Builders of packing lines buy this product as the last station of their own machines. Today a worker lifts closed cartons off the line all day. They need a collaborative palletizing cell: a robot arm that takes cartons from an infeed and stacks them on either of two pallets, while people walk up to change the full one. Pallet trucks come in from both sides. The hall is dry but full of cardboard dust, and there is no fence. Line builders move the cell into place themselves, and some fit their own tool to tip light packs on their side. A carton must not fall when mains or air fails.

| Need | Target or limit |
|---|---|
| Carton | up to 30 kg; 390 mm long, 300 to 345 mm wide, up to 320 mm high |
| Infeed height, set by the line | 645 mm |
| Pallets | two, 1,200 × 1,000 × 140 mm (ISO 6780) |
| Stack, with pallet | up to 1,500 mm high |
| Rate | at least 7 cartons a minute |
| Tipping light packs | 5 kg, tool held level |
| Tool mount | ISO 9409-1-50-4-M6 |
| Hold after air failure | at least 5 s |
| Floor area, with pallets | 3.2 × 3.1 m |
| Moving in | through a 900 mm doorway |
| Mass | at most 650 kg |
| Supply | single-phase 230 V, 16 A; 3.3 kW; air at 6 bar |
| Safety | ISO 10218 and ISO/TS 15066 |
| Volume | 100 a year |
| Making cost | at most €35,000 |

---

**Reaching two pallets from one post**

The pallets fix the arm. With one on each side of a narrow base, the centre of the farthest carton, 390 × 345 mm with its length across the base, lies about 1.28 m from the turning axis. To lift a 320 mm carton over a 1,500 mm stack, the gripper's lips must rise to about 1,870 mm.

A gantry would reach that easily, but its posts would stand where the pallet trucks come in. A four-axis arm could stack, but not tip a pack. I take six axes: base, shoulder, elbow and three in the wrist.

A lift under the arm is the next question. I put the shoulder at 1,370 mm. With the tool down, the lips hang 415 mm below the first wrist axis, which also lies 145 mm inside the tool's axis. For the high far corner that wrist axis must be about 1,125 mm out and 915 mm above the shoulder, which is 1,450 mm away. Links of 875 and 785 mm give 1,660 mm. A 400 mm lift would save some 200 mm of link, but it adds a guided axis that carries arm and carton, about 130 kg. The cost aim decides for a fixed pedestal.

At full stretch the tool's axis is 1.81 m out. The carton alone then loads the shoulder with 30 × 9.81 × 1.81 = 533 Nm. With gripper, wrist and links I estimate 1,090 Nm there and 440 Nm at the elbow. With the tool down, carton, gripper and last wrist housing load the first wrist axis with (30 + 7.8 + 3.8) × 9.81 × 0.145 = 59 Nm.

**Six joints from two drives**

Each joint has a hollow frameless motor, a strain wave gear, a spring-applied brake and two encoders, with room for leads through the middle. Motor torque × ratio × 0.75 for losses gives the rating, within the gear's own limit:

- Base and shoulder: 9.2 Nm × 160, rated 1,095 Nm, peak 1,530 Nm.
- Elbow: 4.6 Nm × 160, rated 550 Nm.
- Wrist: 0.95 Nm × 120, rated 85 Nm.

The brakes hold 9.5 × 160 = 1,520 Nm, 800 Nm and 216 Nm at the outputs, above the static loads with the tool down.

The elbow's size 40 gear comes as a unit with its own bearing, 160 mm across, and fits the 168 mm housing. A size 50 unit is as wide as the whole 190 mm shoulder housing. There I use the bare gear set, 170 mm across, and carry the tilt on a separate 110 × 160 mm crossed roller bearing. It is good for 1,300 Nm at work and 5,200 Nm standing. The wrist follows the same plan with a 50 × 80 mm bearing. The three large joints share one shaft, bearing plate, board carrier and drive board, and the three wrist joints share another set.

Spigots plug into sleeves and are held by radial countersunk screws. At the shoulder's peak each of 16 M6 screws carries 1,530 / 0.088 / 16 = 1.1 kN. One dowel in a keyway clocks the joint, so it goes together one way only.

The housings are needed 700 times a year in four sizes. That doesn't pay for die-casting tools, so they are sand cast in A356, with 2° draft and walls of 4.5 to 7 mm, and only end faces, seats, sleeves, rims and holes are machined. The links are sawn 6061 tube, 133 and 89 mm across, with turned ends that are bonded and screwed in. The caps are injection moulded in PC-ABS. Their deep screw pockets and rounded edges suit moulding, but four tools at this volume are the dearest tooling in the cell.

**Standing still without floor bolts**

The pedestal is a 177.8 × 9.53 mm steel tube, 929 mm long. Under 1,530 Nm its top tilts by 1.53e6 × 929 / (210,000 × 17.9e6) = 0.00038 rad, or 0.7 mm at a carton 1.8 m out. A 114 × 6 mm tube would give 4 mm.

Line builders won't want to drill the floor. The base is a folded deck on welded box tubes, with two arms that stop the pallets and also serve as outriggers. The nearest tipping line runs 480 mm from the turning axis. Base and cabinet, about 375 kg, resist with 375 × 9.81 × 0.48 = 1,770 Nm. At full reach the 96 kg of arm and carton beyond the shoulder pull with 1,090 − 96 × 9.81 × 0.48, or about 640 Nm; what braking the arm adds has to be worked out before release. A sudden stop of the base joint tries to twist the cell: 1,530 Nm over four pads about 0.86 m out, under some 470 kg, needs a friction coefficient of 0.4. The pads therefore have rubber soles, whose grip on cardboard dust is still to be measured.

For moving, the base stands on four casters rated 250 kg each. The outriggers slide out of their sleeve, which leaves it 790 mm wide.

**Bringing the carton and holding it**

Twelve 50 mm rollers at 105 mm pitch keep at least three under a 390 mm carton. A gearmotor drives the middle two, and short chains pass the drive outward. The short guide leads each carton across to the long one, and its studs let the lane be set from 347 down to 290 mm. A slotted link bolts the conveyor to the base, so the pick point stays put while the conveyor is levelled. Rails and gripper beams are extrusions: one section brings slots, screw ports and, in the beam, the vacuum chamber. Hangers, covers and guides are laser cut, which needs no tools.

The gripper has 24 cups of 41 mm on two beams. At 0.6 bar they pull 24 × 1,320 mm² × 0.06 N/mm² = 1,900 N, against 294 N of carton. Each beam has its own ejectors and vacuum switch. The suction valve is normally open, so a mains failure doesn't release the carton at once. If the air fails, a 5 litre receiver behind a check valve feeds the ejectors while the arm sets the carton down.

**Leads, hose and stopping**

Power at 48 V, a CAN pair and a safe 48 V run from board to board through the joints. Air can't go that way: the wrist's wire tube has a bore of 10.3 mm, and two 6 mm air tubes are already wider. A 25 mm hose carries them outside, in two clips and two ball holders.

The stop button drops two contactors in series after 0.5 s. They also cut the safe 48 V, which alone feeds gate drivers and brake coils, so the brakes close whatever the controller does.

**Putting it together**

Pedestal, electrical plate and receiver are bolted to the deck, and the cabinet is lowered over them. Each drive is built as a cartridge and screwed into its housing. The joints are then plugged together from the foot up, with finished leads passed through, and the caps close on gaskets before the gripper goes on. Board and encoders are reached under the cap. To replace a motor, the joint must come apart at its output.

**Against the brief**

- Payload: met on the pallets with the tool down, but the shoulder's 1,090 Nm at full stretch leaves nothing for acceleration within its 1,095 Nm rating. Speeding up there uses the peak torque. On the pallets the lever is about 1.3 m at most: the carton takes 30 × 9.81 × 1.3 = 383 Nm and the rest no more than its 557 Nm at full stretch, together under 940 Nm.
- Carton sizes and infeed: met; lane 290 to 347 mm, roller top at 645 mm.
- Pallets: both fit. The shoulder's cap sweeps a radius of 441 mm, so stacks start about 100 mm in from the pallet's inner edge, and that strip is lost. Six 390 × 345 mm cartons a layer still fit. If the buyer's patterns for narrower ones need the strip, which is yet to be asked, the pallets must stand farther out.
- Stack height: met for reach; the lips get to about 2,170 mm at the far carton, and need 1,870 mm. Paths round a full stack are to be tested.
- Rate: missed. A 92° swing takes 0.92 s at 100°/s before ramps, but safe contact speeds may slow it. For carton, gripper and half the arm, about 80 kg, against a chest, ISO/TS 15066 gives 280 / √(25,000 × 26.7) = 0.34 m/s; two far swings then take 12 s, against 8.6 s a carton. Safety scanners must allow more only while nobody is near. Where they stand, so that a full stack hides no one, and how far off they must see a person have to be worked out; then the rate can be tested.
- Tipping 5 kg: met, about 55 Nm against 85 Nm. A 30 kg carton held level, with its centre 160 mm beyond the cups, would need about 195 Nm, above the rating, so heavy cartons stay upright.
- Tool mount: met. The standard has only a hole for the 6 mm dowel, and a dowel fixed in the flange would keep off every tool without a hole of its own. So the dowel is pressed into the gripper's post, and stands 7 mm out of it into the flange.
- Hold after air failure: to be tested; I estimate 7 s.
- Hold after mains failure: missed. The grip lasts as long as the air does. If the compressor stops too, the carton then drops from a braked arm; a battery must power arm, controller and the stop circuit with its contactors until the carton is set down. Its size and place have to be worked out, and how it feeds the arm without getting round the stop button and the main switch.
- Floor area: met, 2.88 × 2.80 m of 3.2 × 3.1 m.
- Doorway: met, but narrowly. Base and arm need about 850 of the 900 mm with the outriggers out, the arm laid lengthwise and its hose tied in, since the cap over the elbow's drive overhangs the deck. The conveyor needs 860 mm over its guide studs.
- Mass: met as drawn, 570 of 650 kg; battery, scanners, suction filters and prop must fit into the other 80 kg.
- Supply: met for 230 V and air at 6 bar. The 3.3 kW and 16 A are to be tested: the servo supply's 3 kW and the conveyor's 0.4 kW already add up to more, so the controller limits the joints to 2 kW together. Controls and brakes take up to 0.36 kW. If the supplies are 90% efficient and the conveyor's drive 70%, the cell draws (2 + 0.36) / 0.9 + 0.4 / 0.7 = 3.2 kW. The rate must be tested under this limit.
- Cardboard dust: not shown. Gaskets, lip seals and a filter fan guard joints and cabinet, but nothing filters what the cups draw into the ejectors. A suction filter must be added to each beam, and the grip tested with both.
- Safety standards: to be tested, contact forces above all.
- Volume: the processes suit 100 a year, apart from the cap tools. Caps cast in silicone moulds have to be priced against them before the tools are ordered.
- Making cost: not costed, so the €35,000 stay open until every piece and the assembly are priced. The fixed pedestal, shared drives, sand castings and laser-cut sheet serve it.

Gear and bearing ratings must be confirmed before ordering. The joints have no hard stops, so the controller alone keeps the arm off the cabinet and within what the hose allows. A torn hose drops the carton, so I order the controller with safety-rated joint limits. Without power the arm must be propped before a brake is opened by its release screws. A prop for this comes with the cell, as a loose piece that isn't drawn.

The scanners, the battery and the suction filters are not in the model that follows, and each holds up its release.

design.py (build123d, millimetres) builds the pieces and their assembly, and ends with product, the parts list, where each made piece names the folder of its shop programs. Its other words: bodies: what moves as one, the first standing still; joins: how the copies of a body hold; joints: a tree, each at 0 in the pose drawn; couples: gears, screws, belts and cables; cables: drawn only; order: each copy with the way it comes from, and how far; show: about six seconds of the product at work; beside: lies by the product; yearly: how many are made in a year; spec: the ratings, loads, sizes and flows of such a product; drives: what moves each axis; tools: tool points with their payload. Part 1 of 6:

FILE: design.py
"""Collaborative palletizing cell: a six-axis arm for 30 kg on a cabinet, with vacuum gripper, roller conveyor and two pallet stations."""

import math
from collections import defaultdict
from functools import cache
from types import SimpleNamespace as Sizes

from build123d import *


# ---------------------------------------------------------------- screws and fits
PITCH = {3: 0.5, 4: 0.7, 5: 0.8, 6: 1, 8: 1.25, 10: 1.5, 12: 1.75, 16: 2}
TAP_DRILL = {3: 2.5, 4: 3.3, 5: 4.2, 6: 5, 8: 6.8, 10: 8.5, 12: 10.2, 16: 14}
CLEAR = {3: 3.4, 4: 4.5, 5: 5.5, 6: 6.6, 8: 9, 10: 11, 12: 13.5, 16: 17.5}
BOARD_HOLE = {3: 3.2, 4: 4.3}
COUNTERBORE = {4: 7.6, 5: 9.5, 6: 10.5, 8: 14}
CAP_HEAD = {3: 5.5, 4: 7, 5: 8.5, 6: 10, 8: 13, 10: 16, 12: 18}
BUTTON_HEAD = {3: 5.7, 4: 7.6, 5: 9.5, 6: 10.5, 8: 14}
HEXAGON = {3: 5.5, 4: 7, 5: 8, 8: 13, 10: 16, 12: 18, 16: 24}
NUT_H = {5: 4.7, 8: 6.8, 12: 10.8, 16: 14.8}
WELD_NUT = {10: (17, 10), 16: (24, 16)}  # across flats, height
O_RING_SEAT = {1: (1.3, 0.75), 1.5: (2, 1.15)}  # width and depth for each cord: squeezed by a quarter, filled to four fifths
SUNK_HEAD = 2.24  # ISO 10642 head, in diameters
SUNK_BELOW = 0.3  # a countersunk head lies this far under the crest of its sleeve
PILOT_PLAY = 0.05  # comes off a spigot in a turned bore
SLEEVE_PLAY = 0.12  # comes off a spigot in a housing
BOND_PLAY = 0.06  # glue line in a round seat
BEARING_GRIP, TUBE_GRIP = 0.011, 0.008  # ground k5 seats, on the motor shafts and on the thinner wire tubes
BEARING_PLAY = 0.03  # outer rings are bonded with retaining compound
SEAL_GRIP = 0.2  # a lip seal's rubber jacket is this much over its bore
DOWEL_PLAY = 0.02
CLOCK_PLAY = 0.1  # round a dowel that only clocks what a pilot centres
CLAMP_GAP = 0.15  # stays under a clamp, so that it bears on its bearing ring, even the narrowest
GASKET_T, GASKET_GAP = 1.5, 1.2  # flat rubber, free and squeezed
LEAD_IN = 0.6

# ---------------------------------------------------------------- arm: pose and links
BASE_TURN, SHOULDER_LEAN, FOREARM_DIP = 9.5, 11, 36
MOUNT_Z, SHOULDER_Z = 1115, 1370
UPPER_ARM, FOREARM = 875, 785

# Two drive sizes; z counts from the drive's origin toward the cap
BIG = Sizes(name="Big", bore=25, wave_z=-10, wave_pilot=32, wave_pilot_h=3, flange_d=64, flange_h=6, wave_m=4, wave_circle=55, wave_screw=12,
            case_flange=8, pilot_h=5.5, cord=1.5, recess_z=2, seal=(45, 55, 4), front=(40, 62, 12), front_name="6908", front_z=10, rear=(35, 55, 10), rear_name="6907",
            stator_d=110, stator_z=25, rotor_d=76, rotor_bore=38, rotor_z=31, air_gap=0.7, cup_d=127, cup_h=109, plate_h=8, plate_pilot=5, scallop=None,
            brake_seat=33, flats=30, brake_watts=14, brake_d=100, brake_h=26, brake_hub=42, ring_seat=29, ring_d=66, m=4, circle=118, plate_screw=25,
            tube_d=22.225, tube_wall=2.4, tube_cone=2.5, inner_seal=(22, 30, 4), top=(20, 32, 7), top_name="6804", head_d=80, deck_d=108, leg_h=39, leg_w=24, pad=(9, 38), pad_pitch=18,
            posts=(10, 25), board_d=130, board_hole=26, tie_hole=20, notch=(20, 4), wire_d=5.2, lead_d=4, leads=2, signal_d=1.5, lead_way=(15.875, 7))
WRIST = Sizes(name="Wrist", bore=14, wave_z=-6, wave_pilot=20, wave_pilot_h=2, flange_d=44, flange_h=4, wave_m=3, wave_circle=36, wave_screw=8,
              case_flange=4, pilot_h=3, cord=1, recess_z=2.5, seal=(28, 35, 4), front=(25, 37, 7), front_name="6805", front_z=9, rear=(20, 32, 7), rear_name="6804",
              stator_d=60, stator_z=18, rotor_d=36, rotor_bore=23, rotor_z=22, air_gap=0.5, cup_d=73, cup_h=61, plate_h=5, plate_pilot=5, scallop=(12.7, 80),
              brake_seat=19, flats=17.5, brake_watts=7, brake_d=56, brake_h=18, brake_hub=24, ring_seat=17, ring_d=42, m=3, circle=67, plate_screw=20,
              tube_d=12.7, tube_wall=1.2, tube_cone=1.4, inner_seal=(12, 18, 3), top=(12, 21, 5), top_name="6801", head_d=46, deck_d=59, leg_h=29, leg_w=15, pad=(5, 14), pad_pitch=8.5,
              posts=(10, 15), board_d=75, board_hole=15, tie_hole=13, notch=(12, 3), wire_d=3, lead_d=1.6, leads=1, signal_d=1.2, lead_way=(9.525, 3))
# Retaining rings DIN 471, 40 x 1.75 and 25 x 1.2, with their grooves: they lead the wave generator's pull into the front bearing
BIG.clip = Sizes(t=1.75, back=4.4, lug=6, hole=2.5, groove_d=37.5, groove_w=1.85, collar=3.8, grams=6)
WRIST.clip = Sizes(t=1.2, back=3, lug=4.4, hole=2, groove_d=23.9, groove_w=1.3, collar=1.7, grams=2)
BRAKE_FOOT, POST_STUD, BOARD_T, CABLE_PLATE_T, WAVE_SCREWS, ROOT_EASE = 7, 6, 1.6, 1.52, 4, 0.8
BRAKE_PILOT, LEDGE, POST_ANGLE, LEG_SCREW_ANGLE, PAD_T, BUSH_WALL, BUSH_H = 1.5, 6, 90, 77, 4, 1.5, 10
RING = Sizes(h=10, gap=0.6, hub_h=5, m=3, screw=4, head_gap=4)  # the encoders' magnet rings, each with a set screw
TUBE_END = Sizes(slope=15, edge=0.2, bush_lap=4, bush_lip=2.5, bush_wall=1.2, bush_grip=0.05)  # the wire tube's cone for the seal, and the bush on its other end

# Sockets of the drive boards: the middle of "stub" and "tube", with the offsets of the two 48 V poles and the CAN plug along the row, and of the fused "outlet" for the wrist;
#   the others as radius and angle. Each pole has a round plug of its own, plus a pin and minus a socket, so that a finished lead passes the wire tube beside the other two
BIG.sockets = Sizes(stub=(28, 18), tube=(0, -44), outlet=(0, -26), row=(-10, 10, 31), pole_d=11, motor=(38, 180), motor_pitch=10, brake=(56, 130), encoder=(57, 180), high=30)
WRIST.sockets = Sizes(stub=(17, 3), tube=(0, -24), outlet=None, row=(-4, 3, 12), pole_d=5.5, motor=(22, 180), motor_pitch=5.08, brake=(30, 150), encoder=(32, 180), high=22)
OUTLET_ROW, POLE_H = (-2.5, 2.5), 20  # the outlet's XT30; the height of a pole's plug

# Strain wave sets of sizes 50 and 25, to catalogue sizes: the circular spline with its screws, the length to the flexspline's boss, and the boss with its tapped ring.
#   "flange" is that of the drive case on the spline
SET_50 = Sizes(d=170, h=22, m=8, circle=150, screw=50, flange=15, dowel=(6, 40), length=63, boss_d=80, boss_h=5, bore=40, nut_h=14)
SET_25 = Sizes(d=85, h=10, m=4, circle=75, screw=25, flange=8, dowel=(3, 18), length=34, boss_d=40, boss_h=3, bore=20, nut_h=10)
# Their output bearings, whose upper face lies at z: the inner ring is clamped on the bell, the outer one between output flange and band
# CRBH 11020 (C 52 kN, C0 77 kN) takes a tilt of 1,300 Nm at work and 5,200 Nm standing; CRBH 5013 (C 17 kN, C0 21 kN) takes 200 and 680
RACE_110 = Sizes(name="CRBH11020", size=(110, 160, 20), grams=1560, z=-54.5, bell=28, neck=9.5, bore=82, shoulder=124, relief=1, ledge=146, hub=80, floor=6.5,
                 clamp_t=7.94, clamp=("Sunk screw", 6, 20), clamp_circle=98, band_m=5, band_screw=50, band_circle=167, rebate=7.5)
RACE_50 = Sizes(name="CRBH5013", size=(50, 80, 13), grams=290, z=-24, bell=9.5, neck=4, bore=39, shoulder=58, relief=0.5, ledge=72, hub=38.2, floor=3.8,
                clamp_t=3.04, clamp=("Button screw", 3, 10), clamp_circle=44.8, band_m=3, band_screw=30, band_circle=86, rebate=4)

# Three joint sizes; z counts from the housing's end face. The stub points along +x at the height "neck"; the bulge lies on -x. The drive's origin lies at "lift"
LARGE = Sizes(name="Large", drive=BIG, d=190, neck=99, stub=139, crown=154, rim_z=199, step_z=29, seam=41, facet=113, back=124, corner=18, cap_edge=14, cap_m=4,
              radial_m=6, radial_n=16, radial_z=17, radial_screw=20, pin=(6, 12),
              wall=7, rim=13, ring=26, stock=2.5, sleeve=176, end_bore=150, bolt_m=5, bolt_n=24, bolt_circle=178.5, bolt_screw=30, bolt_sunk=9, bolt_depth=12.5, dowel=(4, 12),
              gear=SET_50, race=RACE_110, lift=24, gear_pilot=134, spline_d=127, body_d=146, gap_seal=5, flange_l=48.5, flange_screw=14, tube_seat=20,
              out_m=12, out_circle=60, out_screw=60, out_sunk=0, out_pin_circle=66, stator_h=76, gear_size=50, ratio=160, rated=1095, peak=1530, speed=100, watts=2400, motor_nm=9.2, brake_nm=9.5)
MEDIUM = Sizes(name="Medium", drive=BIG, d=168, neck=88, stub=135, crown=176, rim_z=211, step_z=28, seam=37, facet=100, back=110, corner=18, cap_edge=13, cap_m=4,
               radial_m=6, radial_n=16, radial_z=17, radial_screw=16, pin=(6, 12),
               wall=6.5, rim=12, ring=26, stock=2.5, sleeve=154, end_bore=132, seat=128, bolt_m=8, bolt_n=12, bolt_circle=144, bolt_screw=40, bolt_sunk=9, bolt_depth=16, dowel=(6, 16),
               gear=None, lift=0, gear_d=160, body_d=128, body_h=27, gear_pilot=114, spline_d=102, race_d=108, race_h=21, hub_d=104, gap_seal=5, flange_l=40, flange_screw=16, tube_seat=9,  # a size 40 unit
               out_m=8, out_circle=84, out_screw=20, out_sunk=8.5, out_pin_circle=84, stator_h=54, gear_size=40, ratio=160, rated=550, peak=840, speed=120, watts=1500, motor_nm=4.6, brake_nm=5)
SMALL = Sizes(name="Small", drive=WRIST, d=102, neck=53, stub=75, crown=114, rim_z=123, step_z=23, seam=17, facet=60, back=65, corner=13, cap_edge=8, cap_m=3,
              radial_m=4, radial_n=12, radial_z=11, radial_screw=10, pin=(4, 8),
              wall=4.5, rim=8, ring=17, stock=2, sleeve=93, end_bore=79, bolt_m=4, bolt_n=12, bolt_circle=92.5, bolt_screw=12, bolt_sunk=4.7, bolt_depth=8.5, dowel=(3, 8),
              gear=SET_25, race=RACE_50, lift=16.5, gear_pilot=66, spline_d=62, body_d=72, gap_seal=3, flange_l=29, flange_screw=10, tube_seat=12,
              out_m=6, out_circle=30, out_screw=35, out_sunk=2, out_pin_circle=32.5, stator_h=35, gear_size=25, ratio=120, rated=85, peak=217, speed=150, watts=300, motor_nm=0.95, brake_nm=1.8)
KNEE = Sizes(name="Elbow", drive=None, gear=None, d=140, neck=88, stub=135, crown=132, rim_z=177, step_z=28, facet=84, back=92, corner=16, cap_edge=11, cap_m=4, seam=30,
             radial_m=6, radial_n=16, radial_z=17, radial_screw=16, pin=(6, 12), root_n=12,
             wall=6, rim=12, ring=24, stock=2.5, sleeve=MEDIUM.sleeve, seat=76, bolt_m=8, bolt_n=12, bolt_circle=96, bolt_screw=25, bolt_depth=16, dowel=(6, 16), floor=12, root_bore=126, root_h=34)
# "rated" is the motor's torque x ratio x 0.75 for the gear's losses, within the gear's limit for its mean torque; "peak" is the gear's repeated peak, and no brake gives more
JOINT_GAP, BARREL_STEP, RIM_SLOPE, SIDE_ANGLE, FACET_ANGLE, DRAFT = 1, 1.5, 10, 100, 133, 2
SPLINE_BOLTS, OUT_BOLTS, SEAT_H, RIM_H, HUB_PILOT, HUB_CHAMFER, KEY_ANGLE, ROOT_KEY_ANGLE, END_PLAY = 12, 8, 10, 14, 2, 0.4, -90, 180, 0.5
CAP_WALL, CAP_SEAT, CAP_SCREW_ANGLE, CAP_DRAFT, GASKET_BACK = 3, 5, 50, 1, 0.5

for v in (BIG, WRIST):
    v.clip_z = v.front_z + v.front[2]
    v.seat_end = v.clip_z + v.clip.groove_w + v.clip.collar
    v.brake_z = v.cup_h + v.plate_h
    v.rear_z = v.brake_z - BRAKE_PILOT - v.rear[2]
    v.ring_z = v.brake_z + v.brake_h + 1
    v.shaft_end = v.ring_z + RING.h / 2
    v.head_z = v.ring_z + RING.h + RING.head_gap
    v.deck_z = v.head_z + BOARD_T
    v.ledge_z = v.brake_z + BRAKE_FOOT + v.leg_h
    v.deck_top = v.ledge_z + LEDGE
    v.board_z = v.ledge_z + v.posts[0]
    v.tube_top = v.board_z + 3
    v.tie_z = v.board_z + BOARD_T + v.posts[1]
    v.inner_seal_z = v.wave_z - v.wave_pilot_h - 1
    v.end_winding = v.rotor_z - v.stator_z
    v.lead_pitch = v.lead_d + 0.1
for j in (LARGE, MEDIUM, SMALL):
    j.gear_z = j.lift - j.drive.case_flange
    j.flange_z = -j.seam - j.flange_l
    if j.gear:  # the band's shoulder stops the sleeve, and the spline centres the drive in the housing
        j.hub_z, j.socket, j.seat = j.gear_z - j.gear.length, j.flange_l + END_PLAY, j.gear.d + 2 * PILOT_PLAY
    else:  # the flange stops on the socket's floor
        j.gear_flange = j.seam - JOINT_GAP - j.drive.case_flange
        j.hub_z, j.socket = j.gear_z - j.gear_flange - j.body_h, j.flange_l
    j.plate = j.hub_z - j.flange_z
    j.tube_z = j.hub_z - j.tube_seat
    j.tube_l = round(j.lift + j.drive.tube_top - j.tube_z, 1)
    j.lead_z = j.drive.stator_z + j.stator_h - j.drive.end_winding / 2
    j.notch_z = j.lead_z - (j.drive.leads - 0.5) * j.drive.lead_pitch - BUSH_WALL
for j, fits in ((LARGE, LARGE), (MEDIUM, MEDIUM), (KNEE, MEDIUM), (SMALL, SMALL)):
    j.barrel, j.top = j.d / 2 + BARREL_STEP, j.neck + j.crown
    j.mouth_d, j.socket = fits.d, fits.socket  # the stub takes that joint's output flange

FOOT = Sizes(d=250, flange=22, circle=220, m=12, bore=130, dowel=8, dowel_depth=14, dowel_slot=2, h=SHOULDER_Z - MOUNT_Z - LARGE.neck - LARGE.seam)
PLUG = Sizes(angle=30, z=46, m=32, pitch=1.5, spot=40, spot_depth=2.5, thread=14, d=38, collar=4, nose=30, nose_l=14, l=62, cable=15, gland_r=273, arch=25)  # the base connector, behind the foot
RATING = Sizes(arc=46, h=24, t=0.5, z=25)
UPPER_TUBE = Sizes(d=133.35, wall=4.76, seat=125, m=5, screw=12, lap=56, screw_z=(20, 42), cone=16)
FORE_TUBE = Sizes(d=88.9, wall=4, seat=82, m=4, screw=10, lap=40, screw_z=(16, 16), cone=8, root_cone=39)
TUBE_SCREWS, TUBE_PLAY, TUBE_PIN, TUBE_PIN_HOLE, COLLAR = 8, 0.1, (4, 10), 4.3, 5
UPPER_TUBE.l = UPPER_ARM - LARGE.stub - MEDIUM.stub - 2 * UPPER_TUBE.cone
FORE_TUBE.start = KNEE.root_h + FORE_TUBE.root_cone
FORE_TUBE.l = FOREARM - KNEE.neck - KNEE.seam - FORE_TUBE.start - FORE_TUBE.cone - SMALL.stub
TOOL = Sizes(floor=6, boss_h=5, d=63, circle=50, m=6, pilot=31.5, pilot_h=5, dowel=6)  # ISO 9409-1-50-4-M6
HOSE_D = 25
BAND = Sizes(w=26, t=3, upper=((20, 65, 0), (553, 88, 0)), clip_out=98, clip_back=22, fore=((16, -90, 30), (383, -90, -35)), ball_out=102, ball_back=38, ball_d=84, m=6, stud=7)  # along the tube, round it, swivel
BAND_SCREW = Sizes(d=6, l=26, head=10, head_h=5, pitch=13, out=12)  # two draw each band's lugs together
BALL = Sizes(w=62, ribs=4, rib_t=4, rib_h=3, seam=8, boss=28)

# ---------------------------------------------------------------- gripper
POST = Sizes(l=184.5, d=32, flange=11, ties=(37, 73), tie_out=36, tie_loop=18)
GRIP_PLATE = Sizes(l=170, w=236, t=9.53, corner=8, screw_x=70)
BEAM = Sizes(l=364, w=120, h=55, y=70, wall=3, floor=10, rib=18, slot_y=38, port_y=53, port_z=20.5, port_m=5, port_depth=14, groove=5)
CUPS = Sizes(n=6, pitch=64, row=32, d=41, h=38, stem=18, m=10)
EJECTOR_L, LID_T, EJECTOR_PORTS, SWITCH_H, FITTING_H = 28, 6.35, (-24, 0, 24), 36, 20
SLOT = Sizes(mouth=6.2, lip=1.8, w=11, deep=7.7, nut_l=16, m=5)  # T-slot 6 with M5 slot nuts

# ---------------------------------------------------------------- base and pedestal
DECK = Sizes(front=-745, rear=800, half=395, z=142, skirt_z=16, t=6.35, r=6.5, lead_hole=(-410, 20), lead_slot=(90, 50), seam_x=-520, seam_y=170, seam=(0.5, 0.3))
RUNNER = Sizes(w=63.5, h=101.6, wall=4.76, y=350, rear=786, cross_x=(-200, 200, 754))
SLEEVE = Sizes(w=88.9, wall=5.9, x=-667, z=73, screw_y=(284, 366), m=10)
STOP = Sizes(w=76.2, wall=3, tip=665, l=420, cap=3.04, hole_y=412, hole_d=24, sensor_y=420)
BED = Sizes(half=230, t=12.7, bolts=[(x, y) for x in (-115, 0, 115) for y in (-195, 195)], m=12)
CASTER = Sizes(at=[(x, y) for x in (-530, 630) for y in (-230, 230)], pad=110, pad_t=12.7, holes=70, plate=95, plate_t=6, m=8, wheel=80, trail=35, lifted=3)
JACK = Sizes(m=16, d=56, h=62, sole=3, runner_x=740, stop_y=620, key_hole=20)  # the levelling pads that the base works on
PAD_BLOCK = Sizes(l=32, stop=(69.85, 69.85), runner=(50.8, 88.9), r=5, thread=44)  # across the tube over each pad: it takes the thread and bears on the top wall
SENSOR = Sizes(l=20, w=31, h=11, holes=25.4, m=3)
COLUMN = Sizes(d=177.8, wall=9.53, foot=(330, 440), foot_t=19.05, top_t=25, top_bore=80, rib_t=9.53, rib_w=72, rib_h=170, fin_h=720)
UNDER_DECK = DECK.z - DECK.t
COLUMN.z = DECK.z + COLUMN.foot_t
COLUMN.l = MOUNT_Z - COLUMN.top_t - COLUMN.z

# ---------------------------------------------------------------- cabinet
CABINET = Sizes(front=-220, rear=772, half=280, top=1113, knee_x=522, knee_z=783, t=1.9, r=28, sill=34, sill_r=2, sill_y=260, sill_x=(-120, 280, 560))
FRONT_DOOR = Sizes(half=228, low=249, high=987, lock_y=12, lock_z=745, lock=(132, 34))
SIDE_DOOR = Sizes(front=173, low=215, margin=34)
DOOR_PIN = Sizes(d=8, l=14, hole=8.4, front_y=150, side_x=(220, 470))  # a panel hangs on two pins while its screws are out
SIDE_PULL = (570, 660)
DOOR = Sizes(gap=1.5, corner=8, frame_t=4.76, lap=14, ledge=26, screw_in=14, m=4, hole=5)
LAMP_AT, BUTTON_HOLE, FOOT_GLANDS, GLAND_Z, HOSE_AT = (445, 200), 22.5, (-50, 7, 64), 205, (110, 190)
SCREEN = Sizes(w=260, h=190, cut=(244, 174), y=-60, stop_y=170, release_y=225)
REAR = Sizes(isolator=(-180, 690), mains=(-180, 230), air=(-110, 230), earth=(-230, 230), fans=((130, 300), (130, 660)), fan_cut=124)
GEAR_PLATE = Sizes(front=125, step=200, rear=650, top=880, t=4.76, r=5, m=4, foot=60, foot_x=(270, 430, 590), fin_x=143, fin_z=(400, 620, 840), rail_z=(760, 560), rail_l=380, rail_x=440)
RECEIVER = Sizes(at=(390, 160), d=160, l=330, wall=2, axis=90, holes=(356, 80), foot_t=4.5, m=6, port_y=20, port_l=12)  # 5 litres of air behind a check valve

# ---------------------------------------------------------------- conveyor
RAIL = Sizes(start=-2075, end=-800, y=340, w=30, h=100, z=560, web=5, block=22, slot_z=13, slot_u=12, port=(11, 14), port_m=6, port_depth=16,
             spare_d=6.6, spare=((-1, 18, 592), (5, 36, 616)))  # pairs of spare holes: at which roller, how far to each side, how high
ROLLER = Sizes(n=12, pitch=104.775, z=620, d=50, axle=14, m=8, end=300, rows=(312, 328), teeth=14, pitch_r=21.4, tip=23.5, tooth_w=5.3, chain_w=13, chain_h=8.2)  # ISO 606 06B, 11 links apart
COVER = Sizes(y=296, low=574, t=1.52, r=2, gap=(190, 24), hole=56, screw_x=(-2040, -1440, -835))
COVER_LID = Sizes(windows=3, window=(395, 33), window_y=322.5, pitch=415, screw_x=(-1990, -1620, -1255, -885), head_hole=12)  # over all the chains
MOTOR = Sizes(z=442, d=150, fan_y=-15, face_y=295, foot_z=362, set_y=314, shaft=18, bolts=[(x, y) for x in (-55, 55) for y in (195, 265)])
HANGER = Sizes(w=260, low=308, t=3.04, r=4, bar=31.75, bar_x=104, end_depth=20, top_depth=17, screw_x=112, seat=(240, 130), seat_t=9.53, seat_y=230)
GUARD = Sizes(w=190, low=385, high=570, step=(338, 552.5), deep=68, t=1.52, r=2, screw_x=42)  # it ends 4 under the chain cover and 7.5 under the rail
HATCH = Sizes(w=170, z=460, window=140, screws=154, t=1.52, m=4)  # in the drive hanger, for the drive chain
LEG = Sizes(x=(-1916, -940), y=340, w=69.85, d=53.975, wall=2.7, low=116, high=447, sole=9.53, inner_w=63.5, inner_d=47.625, inner_low=300, bolt_z=(325, 365), sleeve=(12.7, 1.8), top=(130, 58), top_t=6.35, screw_x=50)
RUNG = Sizes(w=38.1, wall=2.5, z=(135, 281), tie_bolt=55, tie_plate=150, tie_t=6.35, vent=9)
DOCK = Sizes(w=150, t=4.76, r=5, low=60, deck_z=100, edge=22, travel=16, m=8)  # ties the conveyor to the base
GUIDE = Sizes(y=215, low=660, high=778, t=4.76, r=5, end=-910, near=-2060, near_knee=-1960, near_flare=20, near_x=(-1795, -1157), rod_z=722, m=12, rod=182, far=-1390,
              lane=347, far_knee=-1150, far_x=(-1125, -950), far_rod=320)  # the short guide leads the carton over to the long one, and can be set to lanes from 290 up
BRACKET = Sizes(w=57.15, t=12.7, low=550, high=757)
END_STOP = Sizes(low=550, high=812, t=4.76, r=5, lip=28, half=375)
NIP = Sizes(w=36, z=635, t=3.04)  # fills the gap into which the last roller runs
EYE_X = -862
MOTOR.x = (RAIL.start + RAIL.end) / 2
ROLLER.x = [MOTOR.x + (k - (ROLLER.n - 1) / 2) * ROLLER.pitch for k in range(ROLLER.n)]
HANGER.bar_z = MOTOR.foot_z - HANGER.seat_t - HANGER.bar / 2
GUIDE.far_y = GUIDE.lane - GUIDE.y

# ---------------------------------------------------------------- pallets and cartons
PALLET = Sizes(l=1200, w=1000, h=140, deck=48, wall=3, front=-612, y=398, foot=(180, 125), mid=(200, 165))  # ISO 6780
CARTON = Sizes(l=390, w=345, h=305, tall=320, wall=3, gap=2, front=-456, right_y=497, left_y=615)


# ================================================================ helpers
FLIP = Rot(180, 0, 0)
ON_BASE = (Align.CENTER, Align.CENTER, Align.MIN)
HANGING = (Align.CENTER, Align.CENTER, Align.MAX)


def sin(a):
    return math.sin(math.radians(a))


def cos(a):
    return math.cos(math.radians(a))


def tan(a):
    return math.tan(math.radians(a))


def chamfered(points):
    """Corners given as (r, z, c) become chamfers of c."""
    out = []
    for k, p in enumerate(points):
        if len(p) == 2:
            out.append(p)
            continue
        for q in (points[k - 1], points[(k + 1) % len(points)]):
            far = math.dist(p[:2], q[:2])
            out.append((p[0] + (q[0] - p[0]) * p[2] / far, p[1] + (q[1] - p[1]) * p[2] / far))
    return out


def half_section(points):
    """The sketch that a turned piece is revolved from: corners (r, z) in the XZ plane."""
    with BuildSketch(Plane.XZ) as section:
        with BuildLine():
            Polyline(chamfered(points), close=True)
        make_face()
    return section.sketch


def beside(points, by):
    """A polyline moved to its left, with mitred corners."""
    lefts = [Vector(a[1] - b[1], b[0] - a[0]).normalized() for a, b in zip(points, points[1:])]
    shifts = [(a + b) / (1 + a.dot(b)) * by for a, b in zip([lefts[0], *lefts], [*lefts, lefts[-1]])]
    return [(p[0] + s.X, p[1] + s.Y) for p, s in zip(points, shifts)]


def bent_section(points, t, r, plane):
    """Sheet of thickness t to the left of a polyline that only turns left; r is the inside radius."""
    inside = beside(points, t)
    with BuildSketch(plane) as section:
        Polygon(*points, *inside[::-1], align=None)
        for corners, radius in ((inside, r), (points, r + t)):
            fillet([p for p in section.vertices() if any(math.dist((p.X, p.Y), q) < 0.01 for q in corners[1:-1])], radius)
    return section.sketch


def box_section(w, h, wall):
    with BuildSketch() as section:
        RectangleRounded(w, h, 2 * wall)
        RectangleRounded(w - 2 * wall, h - 2 * wall, wall, mode=Mode.SUBTRACT)
    return section.sketch


def facing(at, way):
    """The place at a point whose z points along "way"."""
    return Plane(at, z_dir=way).location


def ring_of(circle, n, z, start=0, under=False):
    """n places on a circle; their z points up, or down on an underside."""
    return [Rot(0, 0, start + 360 * k / n) * Pos(circle / 2, 0, z) * (FLIP if under else Pos()) for k in range(n)]


def round_about(d, n, z):
    """n places round a sleeve, each looking outward."""
    return [Rot(0, 0, 360 * (k + 0.5) / n) * Pos(d / 2, 0, z) * Rot(0, 90, 0) for k in range(n)]


def key_place(d, z, turn=KEY_ANGLE):
    """The place among a sleeve's screws of its one dowel, looking outward. It runs in the spigot's keyway, so that the joint goes together one way only."""
    return Rot(0, 0, turn) * Pos(d / 2, 0, z) * Rot(0, 90, 0)


def keyway(at, pin, run):
    """For the dowel of the sleeve at "at": open toward the spigot's end, which lies "run" down the axis"""
    with BuildPart() as part:
        with BuildSketch(Plane(at)):
            SlotCenterPoint((run / 2, 0), (-END_PLAY, 0), pin[0] + CLOCK_PLAY)
        extrude(amount=-SUNK_BELOW - pin[1] - END_PLAY)
    return part.part


class Bore(BasePartObject):
    """A round hole from the current places down."""

    def __init__(self, d, depth):
        super().__init__(Solid.make_cylinder(d / 2, depth, Plane((0, 0, -depth))), mode=Mode.SUBTRACT)


class TappedHole(BasePartObject):
    """A blind thread, drilled three pitches deeper."""

    def __init__(self, m, depth, above=0):
        core, end = TAP_DRILL[m] / 2, depth + 3 * PITCH[m]
        section = Face(Wire.make_polygon([(r, 0, z) for r, z in [(0, above), (m / 2, above), (m / 2, -depth), (core, -depth), (core, -end), (0, -end)]]))
        super().__init__(Solid.revolve(section, 360, Axis.Z), mode=Mode.SUBTRACT)


class SunkHole(BasePartObject):
    """Clearance hole and countersink for an ISO 10642 screw in a round sleeve."""

    def __init__(self, m, depth):
        top, hole = SUNK_HEAD * m / 2 + SUNK_BELOW, CLEAR[m] / 2
        section = Face(Wire.make_polygon([(r, 0, z) for r, z in [(0, 1), (top + 1, 1), (hole, hole - top), (hole, -depth), (0, -depth)]]))
        super().__init__(Solid.revolve(section, 360, Axis.Z), mode=Mode.SUBTRACT)


# ================================================================ arm: housings and caps
def mouth(j):
    """The end of a housing's stub, looking outward."""
    return Pos(j.stub, 0, j.neck) * Rot(0, 90, 0)


def rim_plane(j, up=0.0, lean=0.0):
    """The slanted parting between housing and cap."""
    return Plane((j.barrel, 0, j.rim_z + up), z_dir=(-tan(RIM_SLOPE), tan(lean), 1))


def rim_height(j, x):
    return j.rim_z - (j.barrel - x) * tan(RIM_SLOPE)


def bulge_corners(j, inset):
    """Where side, facet and back of the bulge meet, on +y."""
    faces = [(SIDE_ANGLE, j.barrel - inset), (FACET_ANGLE, j.facet - inset), (180 - DRAFT, j.back - inset)]
    return [((p * sin(b) - q * sin(a)) / sin(b - a), (q * cos(a) - p * cos(b)) / sin(b - a)) for (a, p), (b, q) in zip(faces, faces[1:])]


def housing_outline(j, inset, z, stretch=1):
    """Barrel and faceted bulge; stretched along x, it fits the slanted rim."""
    r = j.barrel - inset
    nose, side, a, b, back = [(x * stretch, y) for x, y in ((r, 0), (r * cos(SIDE_ANGLE), r * sin(SIDE_ANGLE)), *bulge_corners(j, inset), (-(j.back - inset) / cos(DRAFT), 0))]
    with BuildSketch(Plane.XY.offset(z)) as outline:
        with BuildLine():
            ThreePointArc((side[0], -side[1]), nose, side)
            FilletPolyline(side, a, b, back, radius=max(j.corner - inset, 3))
            FilletPolyline((side[0], -side[1]), (a[0], -a[1]), (b[0], -b[1]), back, radius=max(j.corner - inset, 3))
        make_face()
    return outline.sketch


def drafted_floor(z):
    """Two planes that rise from the parting y = 0."""
    return [Plane((0, 0, z), z_dir=(0, side * tan(DRAFT), 1)) for side in (1, -1)]


def stub(j, near, far, beyond=0):
    """A solid along the stub, of radius "near" at the barrel and "far" at the mouth."""
    flare = [(near, j.barrel - j.stub - 4), (far, -j.socket - 3)] * (near != far)
    with BuildPart() as part:
        revolve(mouth(j) * half_section([(0, -j.stub), (near, -j.stub), *flare, (far, beyond), (0, beyond)]), Axis((0, 0, j.neck), (1, 0, 0)))
    return part.part


def housing_outside(j, beyond=0):
    """Barrel, bulge and stub; the three open ends run on by "beyond"."""
    with BuildPart() as body:
        extrude(housing_outline(j, 0, j.step_z), amount=j.top, dir=(0, 0, 1))
        for plane in drafted_floor(j.step_z):
            split(bisect_by=plane, keep=Keep.TOP)
        with Locations((0, 0, -beyond)):
            Cylinder(j.d / 2, j.step_z + 8 + beyond, align=ON_BASE)
        add(stub(j, j.d / 2, j.mouth_d / 2, beyond))
        split(bisect_by=rim_plane(j, beyond), keep=Keep.BOTTOM)
    return body.part


def housing_room(j):
    """What the sand core leaves: a ring for the drive's screws at the bottom, a rim for the cap's at the top"""
    with BuildPart() as room:
        extrude(housing_outline(j, j.wall, j.step_z), amount=j.top, dir=(0, 0, 1))
        for lean in (DRAFT, -DRAFT):
            split(bisect_by=rim_plane(j, -RIM_H, lean), keep=Keep.BOTTOM)
        extrude(housing_outline(j, j.rim, j.neck), amount=j.top, dir=(0, 0, 1))
        for plane in drafted_floor(j.step_z + j.wall):
            split(bisect_by=plane, keep=Keep.TOP)
        Cylinder(j.d / 2 - j.wall, j.step_z + j.wall + 8, align=ON_BASE)
        add(stub(j, j.sleeve / 2 - j.stock - (j.mouth_d - j.d) / 2, j.sleeve / 2 - j.stock))
        for plane in drafted_floor(j.ring):
            split(bisect_by=plane, keep=Keep.TOP)
    return room.part


def cap_screws(j):
    """Four points on the middle of the rim."""
    inset = j.rim / 2 + 0.5
    r, corner = j.barrel - inset, bulge_corners(j, inset + 0.3)[0]
    return [(round(x, 1), round(side * y, 1)) for x, y in ((r * cos(CAP_SCREW_ANGLE), r * sin(CAP_SCREW_ANGLE)), corner) for side in (1, -1)]


def bolt_places(j, z, under=True):
    """The screws that hold a drive in its housing. A bell has none under the stub, where its dowel stands."""
    return ring_of(j.bolt_circle, j.bolt_n, z, 0, under)[1:] if j.gear else ring_of(j.bolt_circle, j.bolt_n, z, 180 / j.bolt_n, under)


def out_places(j, z, under=True):
    return ring_of(j.out_circle, OUT_BOLTS, z, 180 / OUT_BOLTS, under)


def sleeve_holes(j, z):
    return round_about(j.mouth_d, j.radial_n, z)


def case_dowel(j, z, under=False):
    return ring_of(j.bolt_circle, 1, z, 0 if j.gear else 90, under)


def out_dowel(j, z, under=False):
    return ring_of(j.out_pin_circle, 1, z, 0, under)


def dowel_depth(j):
    """Half of a dowel, and room under its end."""
    return j.dowel[1] / 2 + 1


def socket_section(j):
    """The bore of a sleeve, from its mouth down, with its lead-in."""
    r = j.sleeve / 2
    return [(0, 1), (r + LEAD_IN + 1, 1), (r, -LEAD_IN), (r, -j.socket), (0, -j.socket)]


def lead_way_x(j):
    """The middle of the groove in which the motor's leads pass the seat as the drive goes in or out"""
    d, deep = j.drive.lead_way
    return d / 2 - deep - j.seat / 2


def housing(j):
    with BuildPart() as part:
        add(housing_outside(j))
        add(housing_room(j), mode=Mode.SUBTRACT)
        r = j.seat / 2
        revolve(half_section([(0, -1), (r + LEAD_IN + 1, -1), (r, LEAD_IN), (r, j.ring + j.wall), (0, j.ring + j.wall)]), Axis.Z, mode=Mode.SUBTRACT)
        revolve(mouth(j) * half_section(socket_section(j)), Axis((0, 0, j.neck), (1, 0, 0)), mode=Mode.SUBTRACT)
        if j.drive and not j.gear:
            with Locations(Pos(lead_way_x(j), 0, 0) * FLIP):
                Bore(j.drive.lead_way[0], j.ring + j.wall)
        with Locations(bolt_places(j, 0)):
            TappedHole(j.bolt_m, j.bolt_depth)
        with Locations(case_dowel(j, 0, True)):
            Bore(j.dowel[0] + CLOCK_PLAY, dowel_depth(j))
        with Locations([mouth(j) * at for at in sleeve_holes(j, -j.radial_z)]):
            SunkHole(j.radial_m, (j.mouth_d - j.sleeve) / 2 + 1)
        with Locations(mouth(j) * key_place(j.mouth_d, -j.radial_z)):
            Bore(j.pin[0] - DOWEL_PLAY, (j.mouth_d - j.sleeve) / 2 + 1)
        with Locations([(x, y, rim_height(j, x)) for x, y in cap_screws(j)]):
            TappedHole(j.cap_m, 2 * j.cap_m + 1, 1)
    return part.part


CAP_LIFT = GASKET_GAP / cos(RIM_SLOPE)


def cap_screw_length(j):
    return CAP_SEAT + 2 * j.cap_m - 1


def cap_form(j, inset):
    """The cap's outside, or with an inset its room, running on below the rim."""
    low = rim_height(j, -j.back) - 2 * CAP_WALL
    with BuildPart() as part:
        extrude(housing_outline(j, inset, low), amount=j.top - inset - low, dir=(0, 0, 1), taper=CAP_DRAFT)
        fillet(part.faces().sort_by(Axis.Z)[-1].edges(), j.cap_edge - inset)
    return part.part


def cap_pockets(j, grow):
    """A slot for each screw's head, open to the side."""
    pockets = []
    for x, y in cap_screws(j):
        outward = math.degrees(math.atan2(y, x)) if x > 0 else math.copysign((SIDE_ANGLE + FACET_ANGLE) / 2, y)
        with BuildPart() as pocket:
            with BuildSketch(Plane((x, y, rim_height(j, x) + CAP_SEAT - (CAP_SEAT + 3) * (grow > 0)))):
                SlotCenterPoint((10 * cos(outward), 10 * sin(outward)), (0, 0), CAP_HEAD[j.cap_m] + 0.8 + 2 * grow)
            extrude(amount=j.top, taper=-CAP_DRAFT)
        pockets.append(pocket.part)
    return pockets


def cap_envelope(j):
    with BuildPart() as part:
        add(cap_form(j, 0))
        add(cap_pockets(j, 0), mode=Mode.SUBTRACT)
        split(bisect_by=rim_plane(j, CAP_LIFT), keep=Keep.TOP)
    return part.part


def cap(j):
    with BuildPart() as room:
        add(cap_form(j, CAP_WALL))
        add(cap_pockets(j, 2), mode=Mode.SUBTRACT)
    with BuildPart() as part:
        add(cap_envelope(j))
        add(room.part, mode=Mode.SUBTRACT)
        with Locations([(x, y, rim_height(j, x) + CAP_SEAT) for x, y in cap_screws(j)]):
            Bore(CLEAR[j.cap_m], CAP_SEAT + 2)
    return part.part


def cap_gasket(j):
    """Lies on the rim, a little back from its edge, and is located by the cap's screws"""
    stretch = 1 / cos(RIM_SLOPE)
    with BuildPart() as part:
        with BuildSketch():
            add(housing_outline(j, GASKET_BACK, 0, stretch))
            add(housing_outline(j, j.rim, 0, stretch), mode=Mode.SUBTRACT)
            with Locations([(x * stretch, y) for x, y in cap_screws(j)]):
                Circle(CLEAR[j.cap_m] / 2 + 0.15, mode=Mode.SUBTRACT)
        extrude(amount=GASKET_T)
    return part.part


# ================================================================ arm: the made pieces of a drive
def o_ring_seat(j, z, way):
    """A rebate at the mouth of a pilot bore in the face z, which the gear's face closes; way: +1 if the bore goes up from there."""
    (wide, deep), r = O_RING_SEAT[j.drive.cord], j.gear_pilot / 2
    return [(r, z + way * deep, 0.3), (r + wide, z + way * deep), (r + wide, z)]


def case_back(j):
    """The back of the flange by which a drive case is screwed to a gear set."""
    return j.gear.flange - j.drive.case_flange


def drive_case_profile(j):
    """On a gear set it ends in a flange; round a bought unit, in a skirt."""
    v, face = j.drive, -j.drive.case_flange
    bearing, bearing_top, pilot = (v.front[1] + BEARING_PLAY) / 2, v.front_z + v.front[2], face + v.pilot_h + 0.5
    if j.gear:
        rim = j.gear.d / 2 - 0.5
        outside = [(rim, face, 0.5), (rim, case_back(j), 0.5), (v.cup_d / 2, case_back(j))]
    else:
        low, recess, seat = face - j.gear_flange, j.gear_d / 2 + 0.3, (j.seat - SLEEVE_PLAY) / 2
        outside = [(recess, face), (recess, low), (j.d / 2, low, 0.5), (j.d / 2, 0, 0.5), (seat, 0), (seat, SEAT_H - 1.5), (v.cup_d / 2, SEAT_H)]
    return [*outside, (v.cup_d / 2, v.cup_h, 0.4), (v.stator_d / 2, v.cup_h, 0.4), (v.stator_d / 2, v.stator_z), (v.stator_d / 2 - 3, v.stator_z), (v.stator_d / 2 - 3, bearing_top),
            (bearing, bearing_top, LEAD_IN), (bearing, v.front_z), (v.seal[1] / 2, v.front_z, 0.3), (v.seal[1] / 2, v.recess_z + 1),
            (v.seal[1] / 2 - 1.5, v.recess_z + 1), (v.seal[1] / 2 - 1.5, v.recess_z), (v.flange_d / 2 + 2, v.recess_z), (v.flange_d / 2 + 2, pilot),
            (j.gear_pilot / 2, pilot), *o_ring_seat(j, face, 1)]


def spline_screws(j, z, under=False):
    return ring_of(j.gear.circle, SPLINE_BOLTS, z, 180 / SPLINE_BOLTS, under)


def spline_dowel(j, z, under=False):
    return ring_of(j.gear.circle, 1, z, 90, under)


def spline_dowel_end(j):
    """How far the dowel stands out of each face of the circular spline."""
    return (j.gear.dowel[1] - j.gear.h) / 2


def scallops(j):
    """In a slim cup, for the heads of the spline's screws and their key."""
    return ring_of(j.drive.scallop[1], SPLINE_BOLTS, j.drive.cup_h, 180 / SPLINE_BOLTS)


def plate_screws(v, z):
    return ring_of(v.circle, 3, z, 30)


def post_places(v, z):
    return ring_of(v.circle, 3, z, POST_ANGLE)


def leg_screws(v, z, under=False):
    return ring_of(v.circle, 3, z, LEG_SCREW_ANGLE, under)


def plate_thread(v):
    return v.plate_screw - BRAKE_FOOT - v.plate_h + 2


def lead_notch(j):
    """The floor of the notch in the cup's rim, toward the bulge. The motor's leads leave the end winding through it, and slide down it with the stator."""
    v = j.drive
    return Pos(-(v.cup_d + v.stator_d) / 4, 0, j.notch_z)


def drive_case(j):
    v = j.drive
    with BuildPart() as part:
        revolve(half_section(drive_case_profile(j)), Axis.Z)
        if v.scallop:
            with Locations(scallops(j)):
                Bore(v.scallop[0], v.cup_h - case_back(j))
        if j.gear:
            with Locations(spline_screws(j, case_back(j))):
                Bore(CLEAR[j.gear.m], j.gear.flange)
            with Locations(spline_dowel(j, -v.case_flange, True)):
                Bore(j.gear.dowel[0] + CLOCK_PLAY, spline_dowel_end(j) + 1)
        else:
            with Locations(bolt_places(j, 0, False)):
                Bore(CLEAR[j.bolt_m], v.case_flange)
            with Locations(case_dowel(j, 0)):
                Bore(j.dowel[0] - DOWEL_PLAY, v.case_flange)
        with Locations(plate_screws(v, v.cup_h)):
            TappedHole(v.m, plate_thread(v))
        with Locations(lead_notch(j)):
            Box(v.cup_d - v.stator_d, v.lead_way[0], v.cup_h, align=ON_BASE, mode=Mode.SUBTRACT)
    return part.part


def motor_shaft_profile(v, stock=0):
    """stock: left for grinding on the seal's land and both bearing seats."""
    land, front, rear, relief = v.seal[0] / 2 + stock, (v.front[0] + BEARING_GRIP) / 2 + stock, (v.rear[0] + BEARING_GRIP) / 2 + stock, v.front[0] / 2 - 0.25
    pilot, rotor, brake, ring = (v.wave_pilot - PILOT_PLAY) / 2, (v.rotor_bore - BOND_PLAY) / 2, (v.brake_seat - PILOT_PLAY) / 2, (v.ring_seat - PILOT_PLAY) / 2
    low, back, eased = v.wave_z - v.wave_pilot_h, v.wave_z + v.flange_h, v.seat_end
    return [(v.bore / 2, low, 0.4), (pilot, low, 0.4), (pilot, v.wave_z), (v.flange_d / 2, v.wave_z, 0.4), (v.flange_d / 2, back, 0.4), (land, back, ROOT_EASE),
            (land, v.front_z, 0.5), (front, v.front_z), (front, eased), (relief, eased + 1), (relief, v.rotor_z), (rotor, v.rotor_z),
            (rotor, v.rear_z, 0.3), (rear, v.rear_z), (rear, v.rear_z + v.rear[2] - 1), (brake, v.rear_z + v.rear[2]), (brake, v.ring_z, 0.3), (ring, v.ring_z),
            (ring, v.shaft_end, 0.3), (v.bore / 2, v.shaft_end, 0.3)]


def wave_places(v, z):
    return ring_of(v.wave_circle, WAVE_SCREWS, z, 45)


def motor_shaft(v):
    with BuildPart() as part:
        revolve(half_section(motor_shaft_profile(v)), Axis.Z)
        with BuildSketch(Plane.XY.offset(v.clip_z)):  # the retaining ring's groove
            Circle(v.flange_d / 2)
            Circle(v.clip.groove_d / 2, mode=Mode.SUBTRACT)
        extrude(amount=v.clip.groove_w, mode=Mode.SUBTRACT)
        with Locations(wave_places(v, v.wave_z + v.flange_h)):
            Bore(CLEAR[v.wave_m], v.flange_h)
        with Locations([(0, side * (v.flats / 2 + 5), v.brake_z + 4) for side in (1, -1)]):  # two flats drive the brake disc
            Box(v.brake_seat, 10, v.brake_h + RING.h, align=ON_BASE, mode=Mode.SUBTRACT)
    return part.part


def bearing_plate_profile(v):
    low, pilot, shoulder = v.cup_h - v.plate_pilot, (v.stator_d - PILOT_PLAY) / 2, v.rear[1] / 2 - v.rear[2] / 5
    bearing = (v.rear[1] + BEARING_PLAY) / 2
    return [(shoulder, low), (pilot, low, LEAD_IN), (pilot, v.cup_h), (v.cup_d / 2, v.cup_h, 0.3), (v.cup_d / 2, v.brake_z, 0.3),
            (bearing, v.brake_z, 0.4), (bearing, v.rear_z), (shoulder, v.rear_z)]


def bearing_plate(v):
    with BuildPart() as part:
        revolve(half_section(bearing_plate_profile(v)), Axis.Z)
        with Locations(plate_screws(v, v.brake_z)):
            Bore(CLEAR[v.m], v.plate_h)
    return part.part


def spline_z(j):
    """The face of the bell on which the circular spline stands."""
    return j.gear_z - j.gear.h


def journal_end(j):
    return j.race.z - j.race.size[2] + CLAMP_GAP


def thread_for(m, reach):
    """A thread goes a pitch and a half past its screw's tip."""
    return math.ceil(2 * (reach + 1.5 * PITCH[m])) / 2


def spline_thread(j):
    return thread_for(j.gear.m, j.gear.screw - j.gear.flange - j.gear.h)


def clamp_screws(j, z):
    return ring_of(j.race.clamp_circle, j.radial_n, z, 0, True)


def clamp_sunk(j):
    return SUNK_BELOW * (j.race.clamp[0] == "Sunk screw")


def clamp_thread(j):
    _, m, length = j.race.clamp
    return thread_for(m, length + clamp_sunk(j) - j.race.clamp_t)


def bell_profile(j):
    """A flange on the housing's end face, a body round the flexspline on which the gap seal runs, and a journal for the output bearing."""
    b, face, floor = j.race, spline_z(j), j.race.z + j.race.neck
    journal, step = (b.size[0] - BEARING_PLAY) / 2, j.gear.d / 2 - math.copysign(0.5, face)  # the step is a recess for the spline, or a boss under it
    return [(b.bore / 2, journal_end(j), 0.3), (journal, journal_end(j), 0.4), (journal, b.z), (b.shoulder / 2, b.z), (b.shoulder / 2, b.z + b.relief), (j.body_d / 2, b.z + b.relief, 1),
            (j.body_d / 2, -b.bell), (j.d / 2, -b.bell, 0.3), (j.d / 2, 0, 0.5), (step, 0), (step, face), *o_ring_seat(j, face, -1)[::-1], (j.gear_pilot / 2, floor, 1), (b.bore / 2, floor, 3)]


def bell(j):
    """Carries the circular spline and the inner ring of the output bearing, so that the tilting moment goes round the gear into the housing."""
    g, b = j.gear, j.race
    with BuildPart() as part:
        revolve(half_section(bell_profile(j)), Axis.Z)
        with Locations(bolt_places(j, -b.bell)):
            Bore(COUNTERBORE[j.bolt_m], j.bolt_sunk)
            Bore(CLEAR[j.bolt_m], b.bell)
        with Locations(case_dowel(j, 0)):
            Bore(j.dowel[0] - DOWEL_PLAY, dowel_depth(j))
        with Locations(spline_screws(j, spline_z(j))):
            TappedHole(g.m, spline_thread(j))
        with Locations(spline_dowel(j, spline_z(j))):
            Bore(g.dowel[0] - DOWEL_PLAY, spline_dowel_end(j) + 1)
        with Locations(clamp_screws(j, journal_end(j))):
            TappedHole(b.clamp[1], clamp_thread(j))
    return part.part


def clamp_disc(j):
    with BuildPart() as part:
        with BuildSketch():
            Circle(j.race.shoulder / 2)
            Circle(j.race.bore / 2, mode=Mode.SUBTRACT)
        extrude(amount=j.race.clamp_t)
    return part.part


def bearing_clamp(j):
    """Draws the inner ring against the bell's shoulder."""
    m, t = j.race.clamp[1], j.race.clamp_t
    with BuildPart() as part:
        add(clamp_disc(j))
        with Locations(clamp_screws(j, 0)):
            if clamp_sunk(j):
                SunkHole(m, t)
            else:
                Bore(CLEAR[m], t)
    return part.part


def band_top(j):
    return -j.race.bell - JOINT_GAP

def band_screws(j, z, under=False):
    """A quarter pitch from the radial screws."""
    return ring_of(j.race.band_circle, j.radial_n, z, 90 / j.radial_n, under)


def seal_seat(j, top):
    """From a face down: the seat of the gap seal, and the bore below it that clears the seal's land."""
    seal, floor = j.body_d / 2 + j.gap_seal, top - j.gap_seal - 1
    return [(seal, top, 0.4), (seal, floor), ((j.body_d + 2 if j.gear else j.end_bore) / 2, floor)]


def band_profile(j):
    nose, top = (j.race.size[1] - PILOT_PLAY) / 2, band_top(j)
    return [(j.body_d / 2 + 1, j.race.z, 0.3), (nose, j.race.z, 0.4), (nose, -j.seam), (j.d / 2, -j.seam, 0.5), (j.d / 2, top, 0.5), *seal_seat(j, top)]


def bearing_band(j):
    """Turns with the output: its nose clamps the outer ring in the flange, it holds the gap seal, and the next sleeve stops on it."""
    with BuildPart() as part:
        revolve(half_section(band_profile(j)), Axis.Z)
        with Locations(band_screws(j, band_top(j))):
            Bore(j.race.band_m, j.seam + band_top(j))
    return part.part


def flange_bore(j):
    return j.race.size[1] + BEARING_PLAY if j.gear else j.end_bore


def hub_top(j):
    """The end of the spigot that centres the flexspline's boss."""
    return j.hub_z + j.gear.boss_h - 0.5


def output_flange_profile(j):
    """As turned. For a gear set it has a rebate for the heads of the band's screws, and its bore stops at the hub."""
    v, low, rim, bore = j.drive, j.flange_z, (j.sleeve - SLEEVE_PLAY) / 2, flange_bore(j) / 2
    tube, wires = v.inner_seal[0] / 2, v.tube_d / 2 - v.tube_wall
    if j.gear:
        top, heads, step = -j.seam - CLAMP_GAP, (j.race.band_circle - CAP_HEAD[j.race.band_m]) / 2 - 0.4, low + j.race.rebate
        cup = [(heads, low, 0.5), (heads, step), (rim, step, LEAD_IN), (rim, top, 0.4), (bore, top, LEAD_IN), (bore, hub_top(j)), (tube, hub_top(j), LEAD_IN)]
    else:
        cup = [(rim, low, 1), (rim, -j.seam, 0.4), *seal_seat(j, -j.seam), (bore, j.hub_z + HUB_PILOT), (j.hub_d / 2, j.hub_z + HUB_PILOT, 0.4), (j.hub_d / 2, j.hub_z), (tube, j.hub_z, LEAD_IN)]
    return [(wires, low, round(v.bore / 8)), *cup, (tube, j.tube_z), (wires, j.tube_z)]


def flange_pockets(j):
    """Three ring pockets round the hub, each as inner and outer diameter and floor: the hub's face, the seat of the outer ring, and room for the clamp."""
    b, seat = j.race, flange_bore(j)
    return [(j.gear.bore - PILOT_PLAY, seat, j.hub_z), (b.hub, seat, b.z - b.size[2]), (b.hub, b.ledge, j.flange_z + b.floor)]


def output_flange(j):
    z, wall = -j.seam - j.radial_z, (j.sleeve - flange_bore(j)) / 2
    with BuildPart() as part:
        revolve(half_section(output_flange_profile(j)), Axis.Z)
        if j.gear:
            for k, (inner, outer, floor) in enumerate(flange_pockets(j)):
                corner = [(inner / 2 - HUB_CHAMFER, hub_top(j)), (inner / 2, hub_top(j) - HUB_CHAMFER)] if k == 0 else [(inner / 2, hub_top(j))]
                revolve(half_section([*corner, (inner / 2, floor), (outer / 2, floor), (outer / 2, hub_top(j))]), Axis.Z, mode=Mode.SUBTRACT)
            with Locations(band_screws(j, -j.seam)):
                Bore(CLEAR[j.race.band_m], j.flange_l - j.race.rebate)
        with Locations(out_places(j, j.flange_z)):
            Bore(CLEAR[j.out_m], j.plate)
            if j.out_sunk:
                Bore(COUNTERBORE[j.out_m], j.out_sunk)
        with Locations(out_dowel(j, j.hub_z)):
            Bore(j.dowel[0] - DOWEL_PLAY, dowel_depth(j) if j.gear else j.plate)
        with Locations(round_about(j.sleeve, j.radial_n, z)):
            Bore(j.radial_m, wall + 1)
        add(keyway(key_place(j.d, z), j.pin, z - j.flange_z), mode=Mode.SUBTRACT)
    return part.part


def tube_marks(j):
    """From the wire tube's lower end: where the seal's land ends, and the shoulder for the output ring."""
    return j.lift + j.drive.wave_z - j.tube_z, j.lift + j.drive.shaft_end + RING.gap - j.tube_z


def wire_tube_profile(j, stock=0):
    """Stock tube with two ground ends: the spigot for the flange with the inner seal's land, and the seat for the output ring and its bearing.
    It goes in from the cap's side, cone first and through the back of the seal, so that only the ground land meets the lip."""
    v, r, (land_end, shoulder) = j.drive, j.drive.tube_d / 2, tube_marks(j)
    land, seat, bore = (v.inner_seal[0] - BOND_PLAY) / 2 + stock, (v.top[0] + TUBE_GRIP) / 2 + stock, r - v.tube_wall
    slope = tan(TUBE_END.slope)
    cone, rise = v.tube_cone + stock / slope, land_end + stock / slope
    return [(bore, 0, TUBE_END.edge), (land - cone * slope, 0), (land, cone), (land, rise), (r, rise + (r - land) / slope), (r, shoulder), (seat, shoulder),
            (seat, j.tube_l, 0.3), (bore, j.tube_l, TUBE_END.edge)]


def wire_tube(j):
    with BuildPart() as part:
        revolve(half_section(wire_tube_profile(j)), Axis.Z)
    return part.part


def carrier_profile(v):
    """A cup that is centred on the brake, with a seat for the wire tube's bearing and a ledge for screw heads and standoffs."""
    foot, r, bearing, floor = v.brake_z + BRAKE_FOOT, v.cup_d / 2, (v.top[1] + BEARING_PLAY) / 2, v.deck_top - v.top[2]
    lip = v.top[1] / 2 - v.top[2] / 5
    return [(v.brake_d / 2, foot, LEAD_IN), (r, foot, 0.3), (r, v.ledge_z, 0.3), (v.deck_d / 2, v.ledge_z), (v.deck_d / 2, v.deck_top, 0.3), (bearing, v.deck_top, LEAD_IN), (bearing, floor),
            (lip, floor), (lip, v.deck_z), (v.head_d / 2, v.deck_z), (v.head_d / 2, v.ring_z, LEAD_IN), (v.brake_d / 2, v.ring_z)]


LEG_ANGLE = (POST_ANGLE + LEG_SCREW_ANGLE) / 2


def head_screws(v, z, under=False):
    return ring_of(0.76 * v.ring_d, 2, z, 0, under)


def board_carrier(v):
    """Stands on three legs over brake and encoders. It centres the wire tube, holds the read head, and leads the bridge's heat down to the drive case."""
    with BuildPart() as part:
        revolve(half_section(carrier_profile(v)), Axis.Z)
        with BuildSketch(Plane.XY.offset(v.deck_z)):
            Circle(v.cup_d)
            with PolarLocations(v.cup_d / 2, 3, LEG_ANGLE):
                Rectangle(v.cup_d, v.leg_w, mode=Mode.SUBTRACT)
        extrude(amount=-v.leg_h, mode=Mode.SUBTRACT)
        with Locations(leg_screws(v, v.ledge_z)):
            Bore(CLEAR[v.m], v.leg_h)
        with Locations(post_places(v, v.ledge_z)):
            TappedHole(v.m, POST_STUD + 1.5)
        with Locations(head_screws(v, v.deck_top)):
            Bore(RING.m, v.deck_top - v.deck_z)
    return part.part


def board_outline(v):
    """A disc with a hole for the wire tube, a notch for the harness and three screw holes."""
    with BuildSketch() as outline:
        Circle(v.board_d / 2)
        Circle(v.board_hole / 2, mode=Mode.SUBTRACT)
        with Locations((v.board_d / 2, 0)):
            RectangleRounded(2 * v.notch[1], v.notch[0], 1.5, mode=Mode.SUBTRACT)
        with Locations(post_places(v, 0)):
            Circle(BOARD_HOLE[v.m] / 2, mode=Mode.SUBTRACT)
    return outline.sketch


def drive_board(v):
    with BuildPart() as part:
        extrude(board_outline(v), amount=BOARD_T)
    return part.part
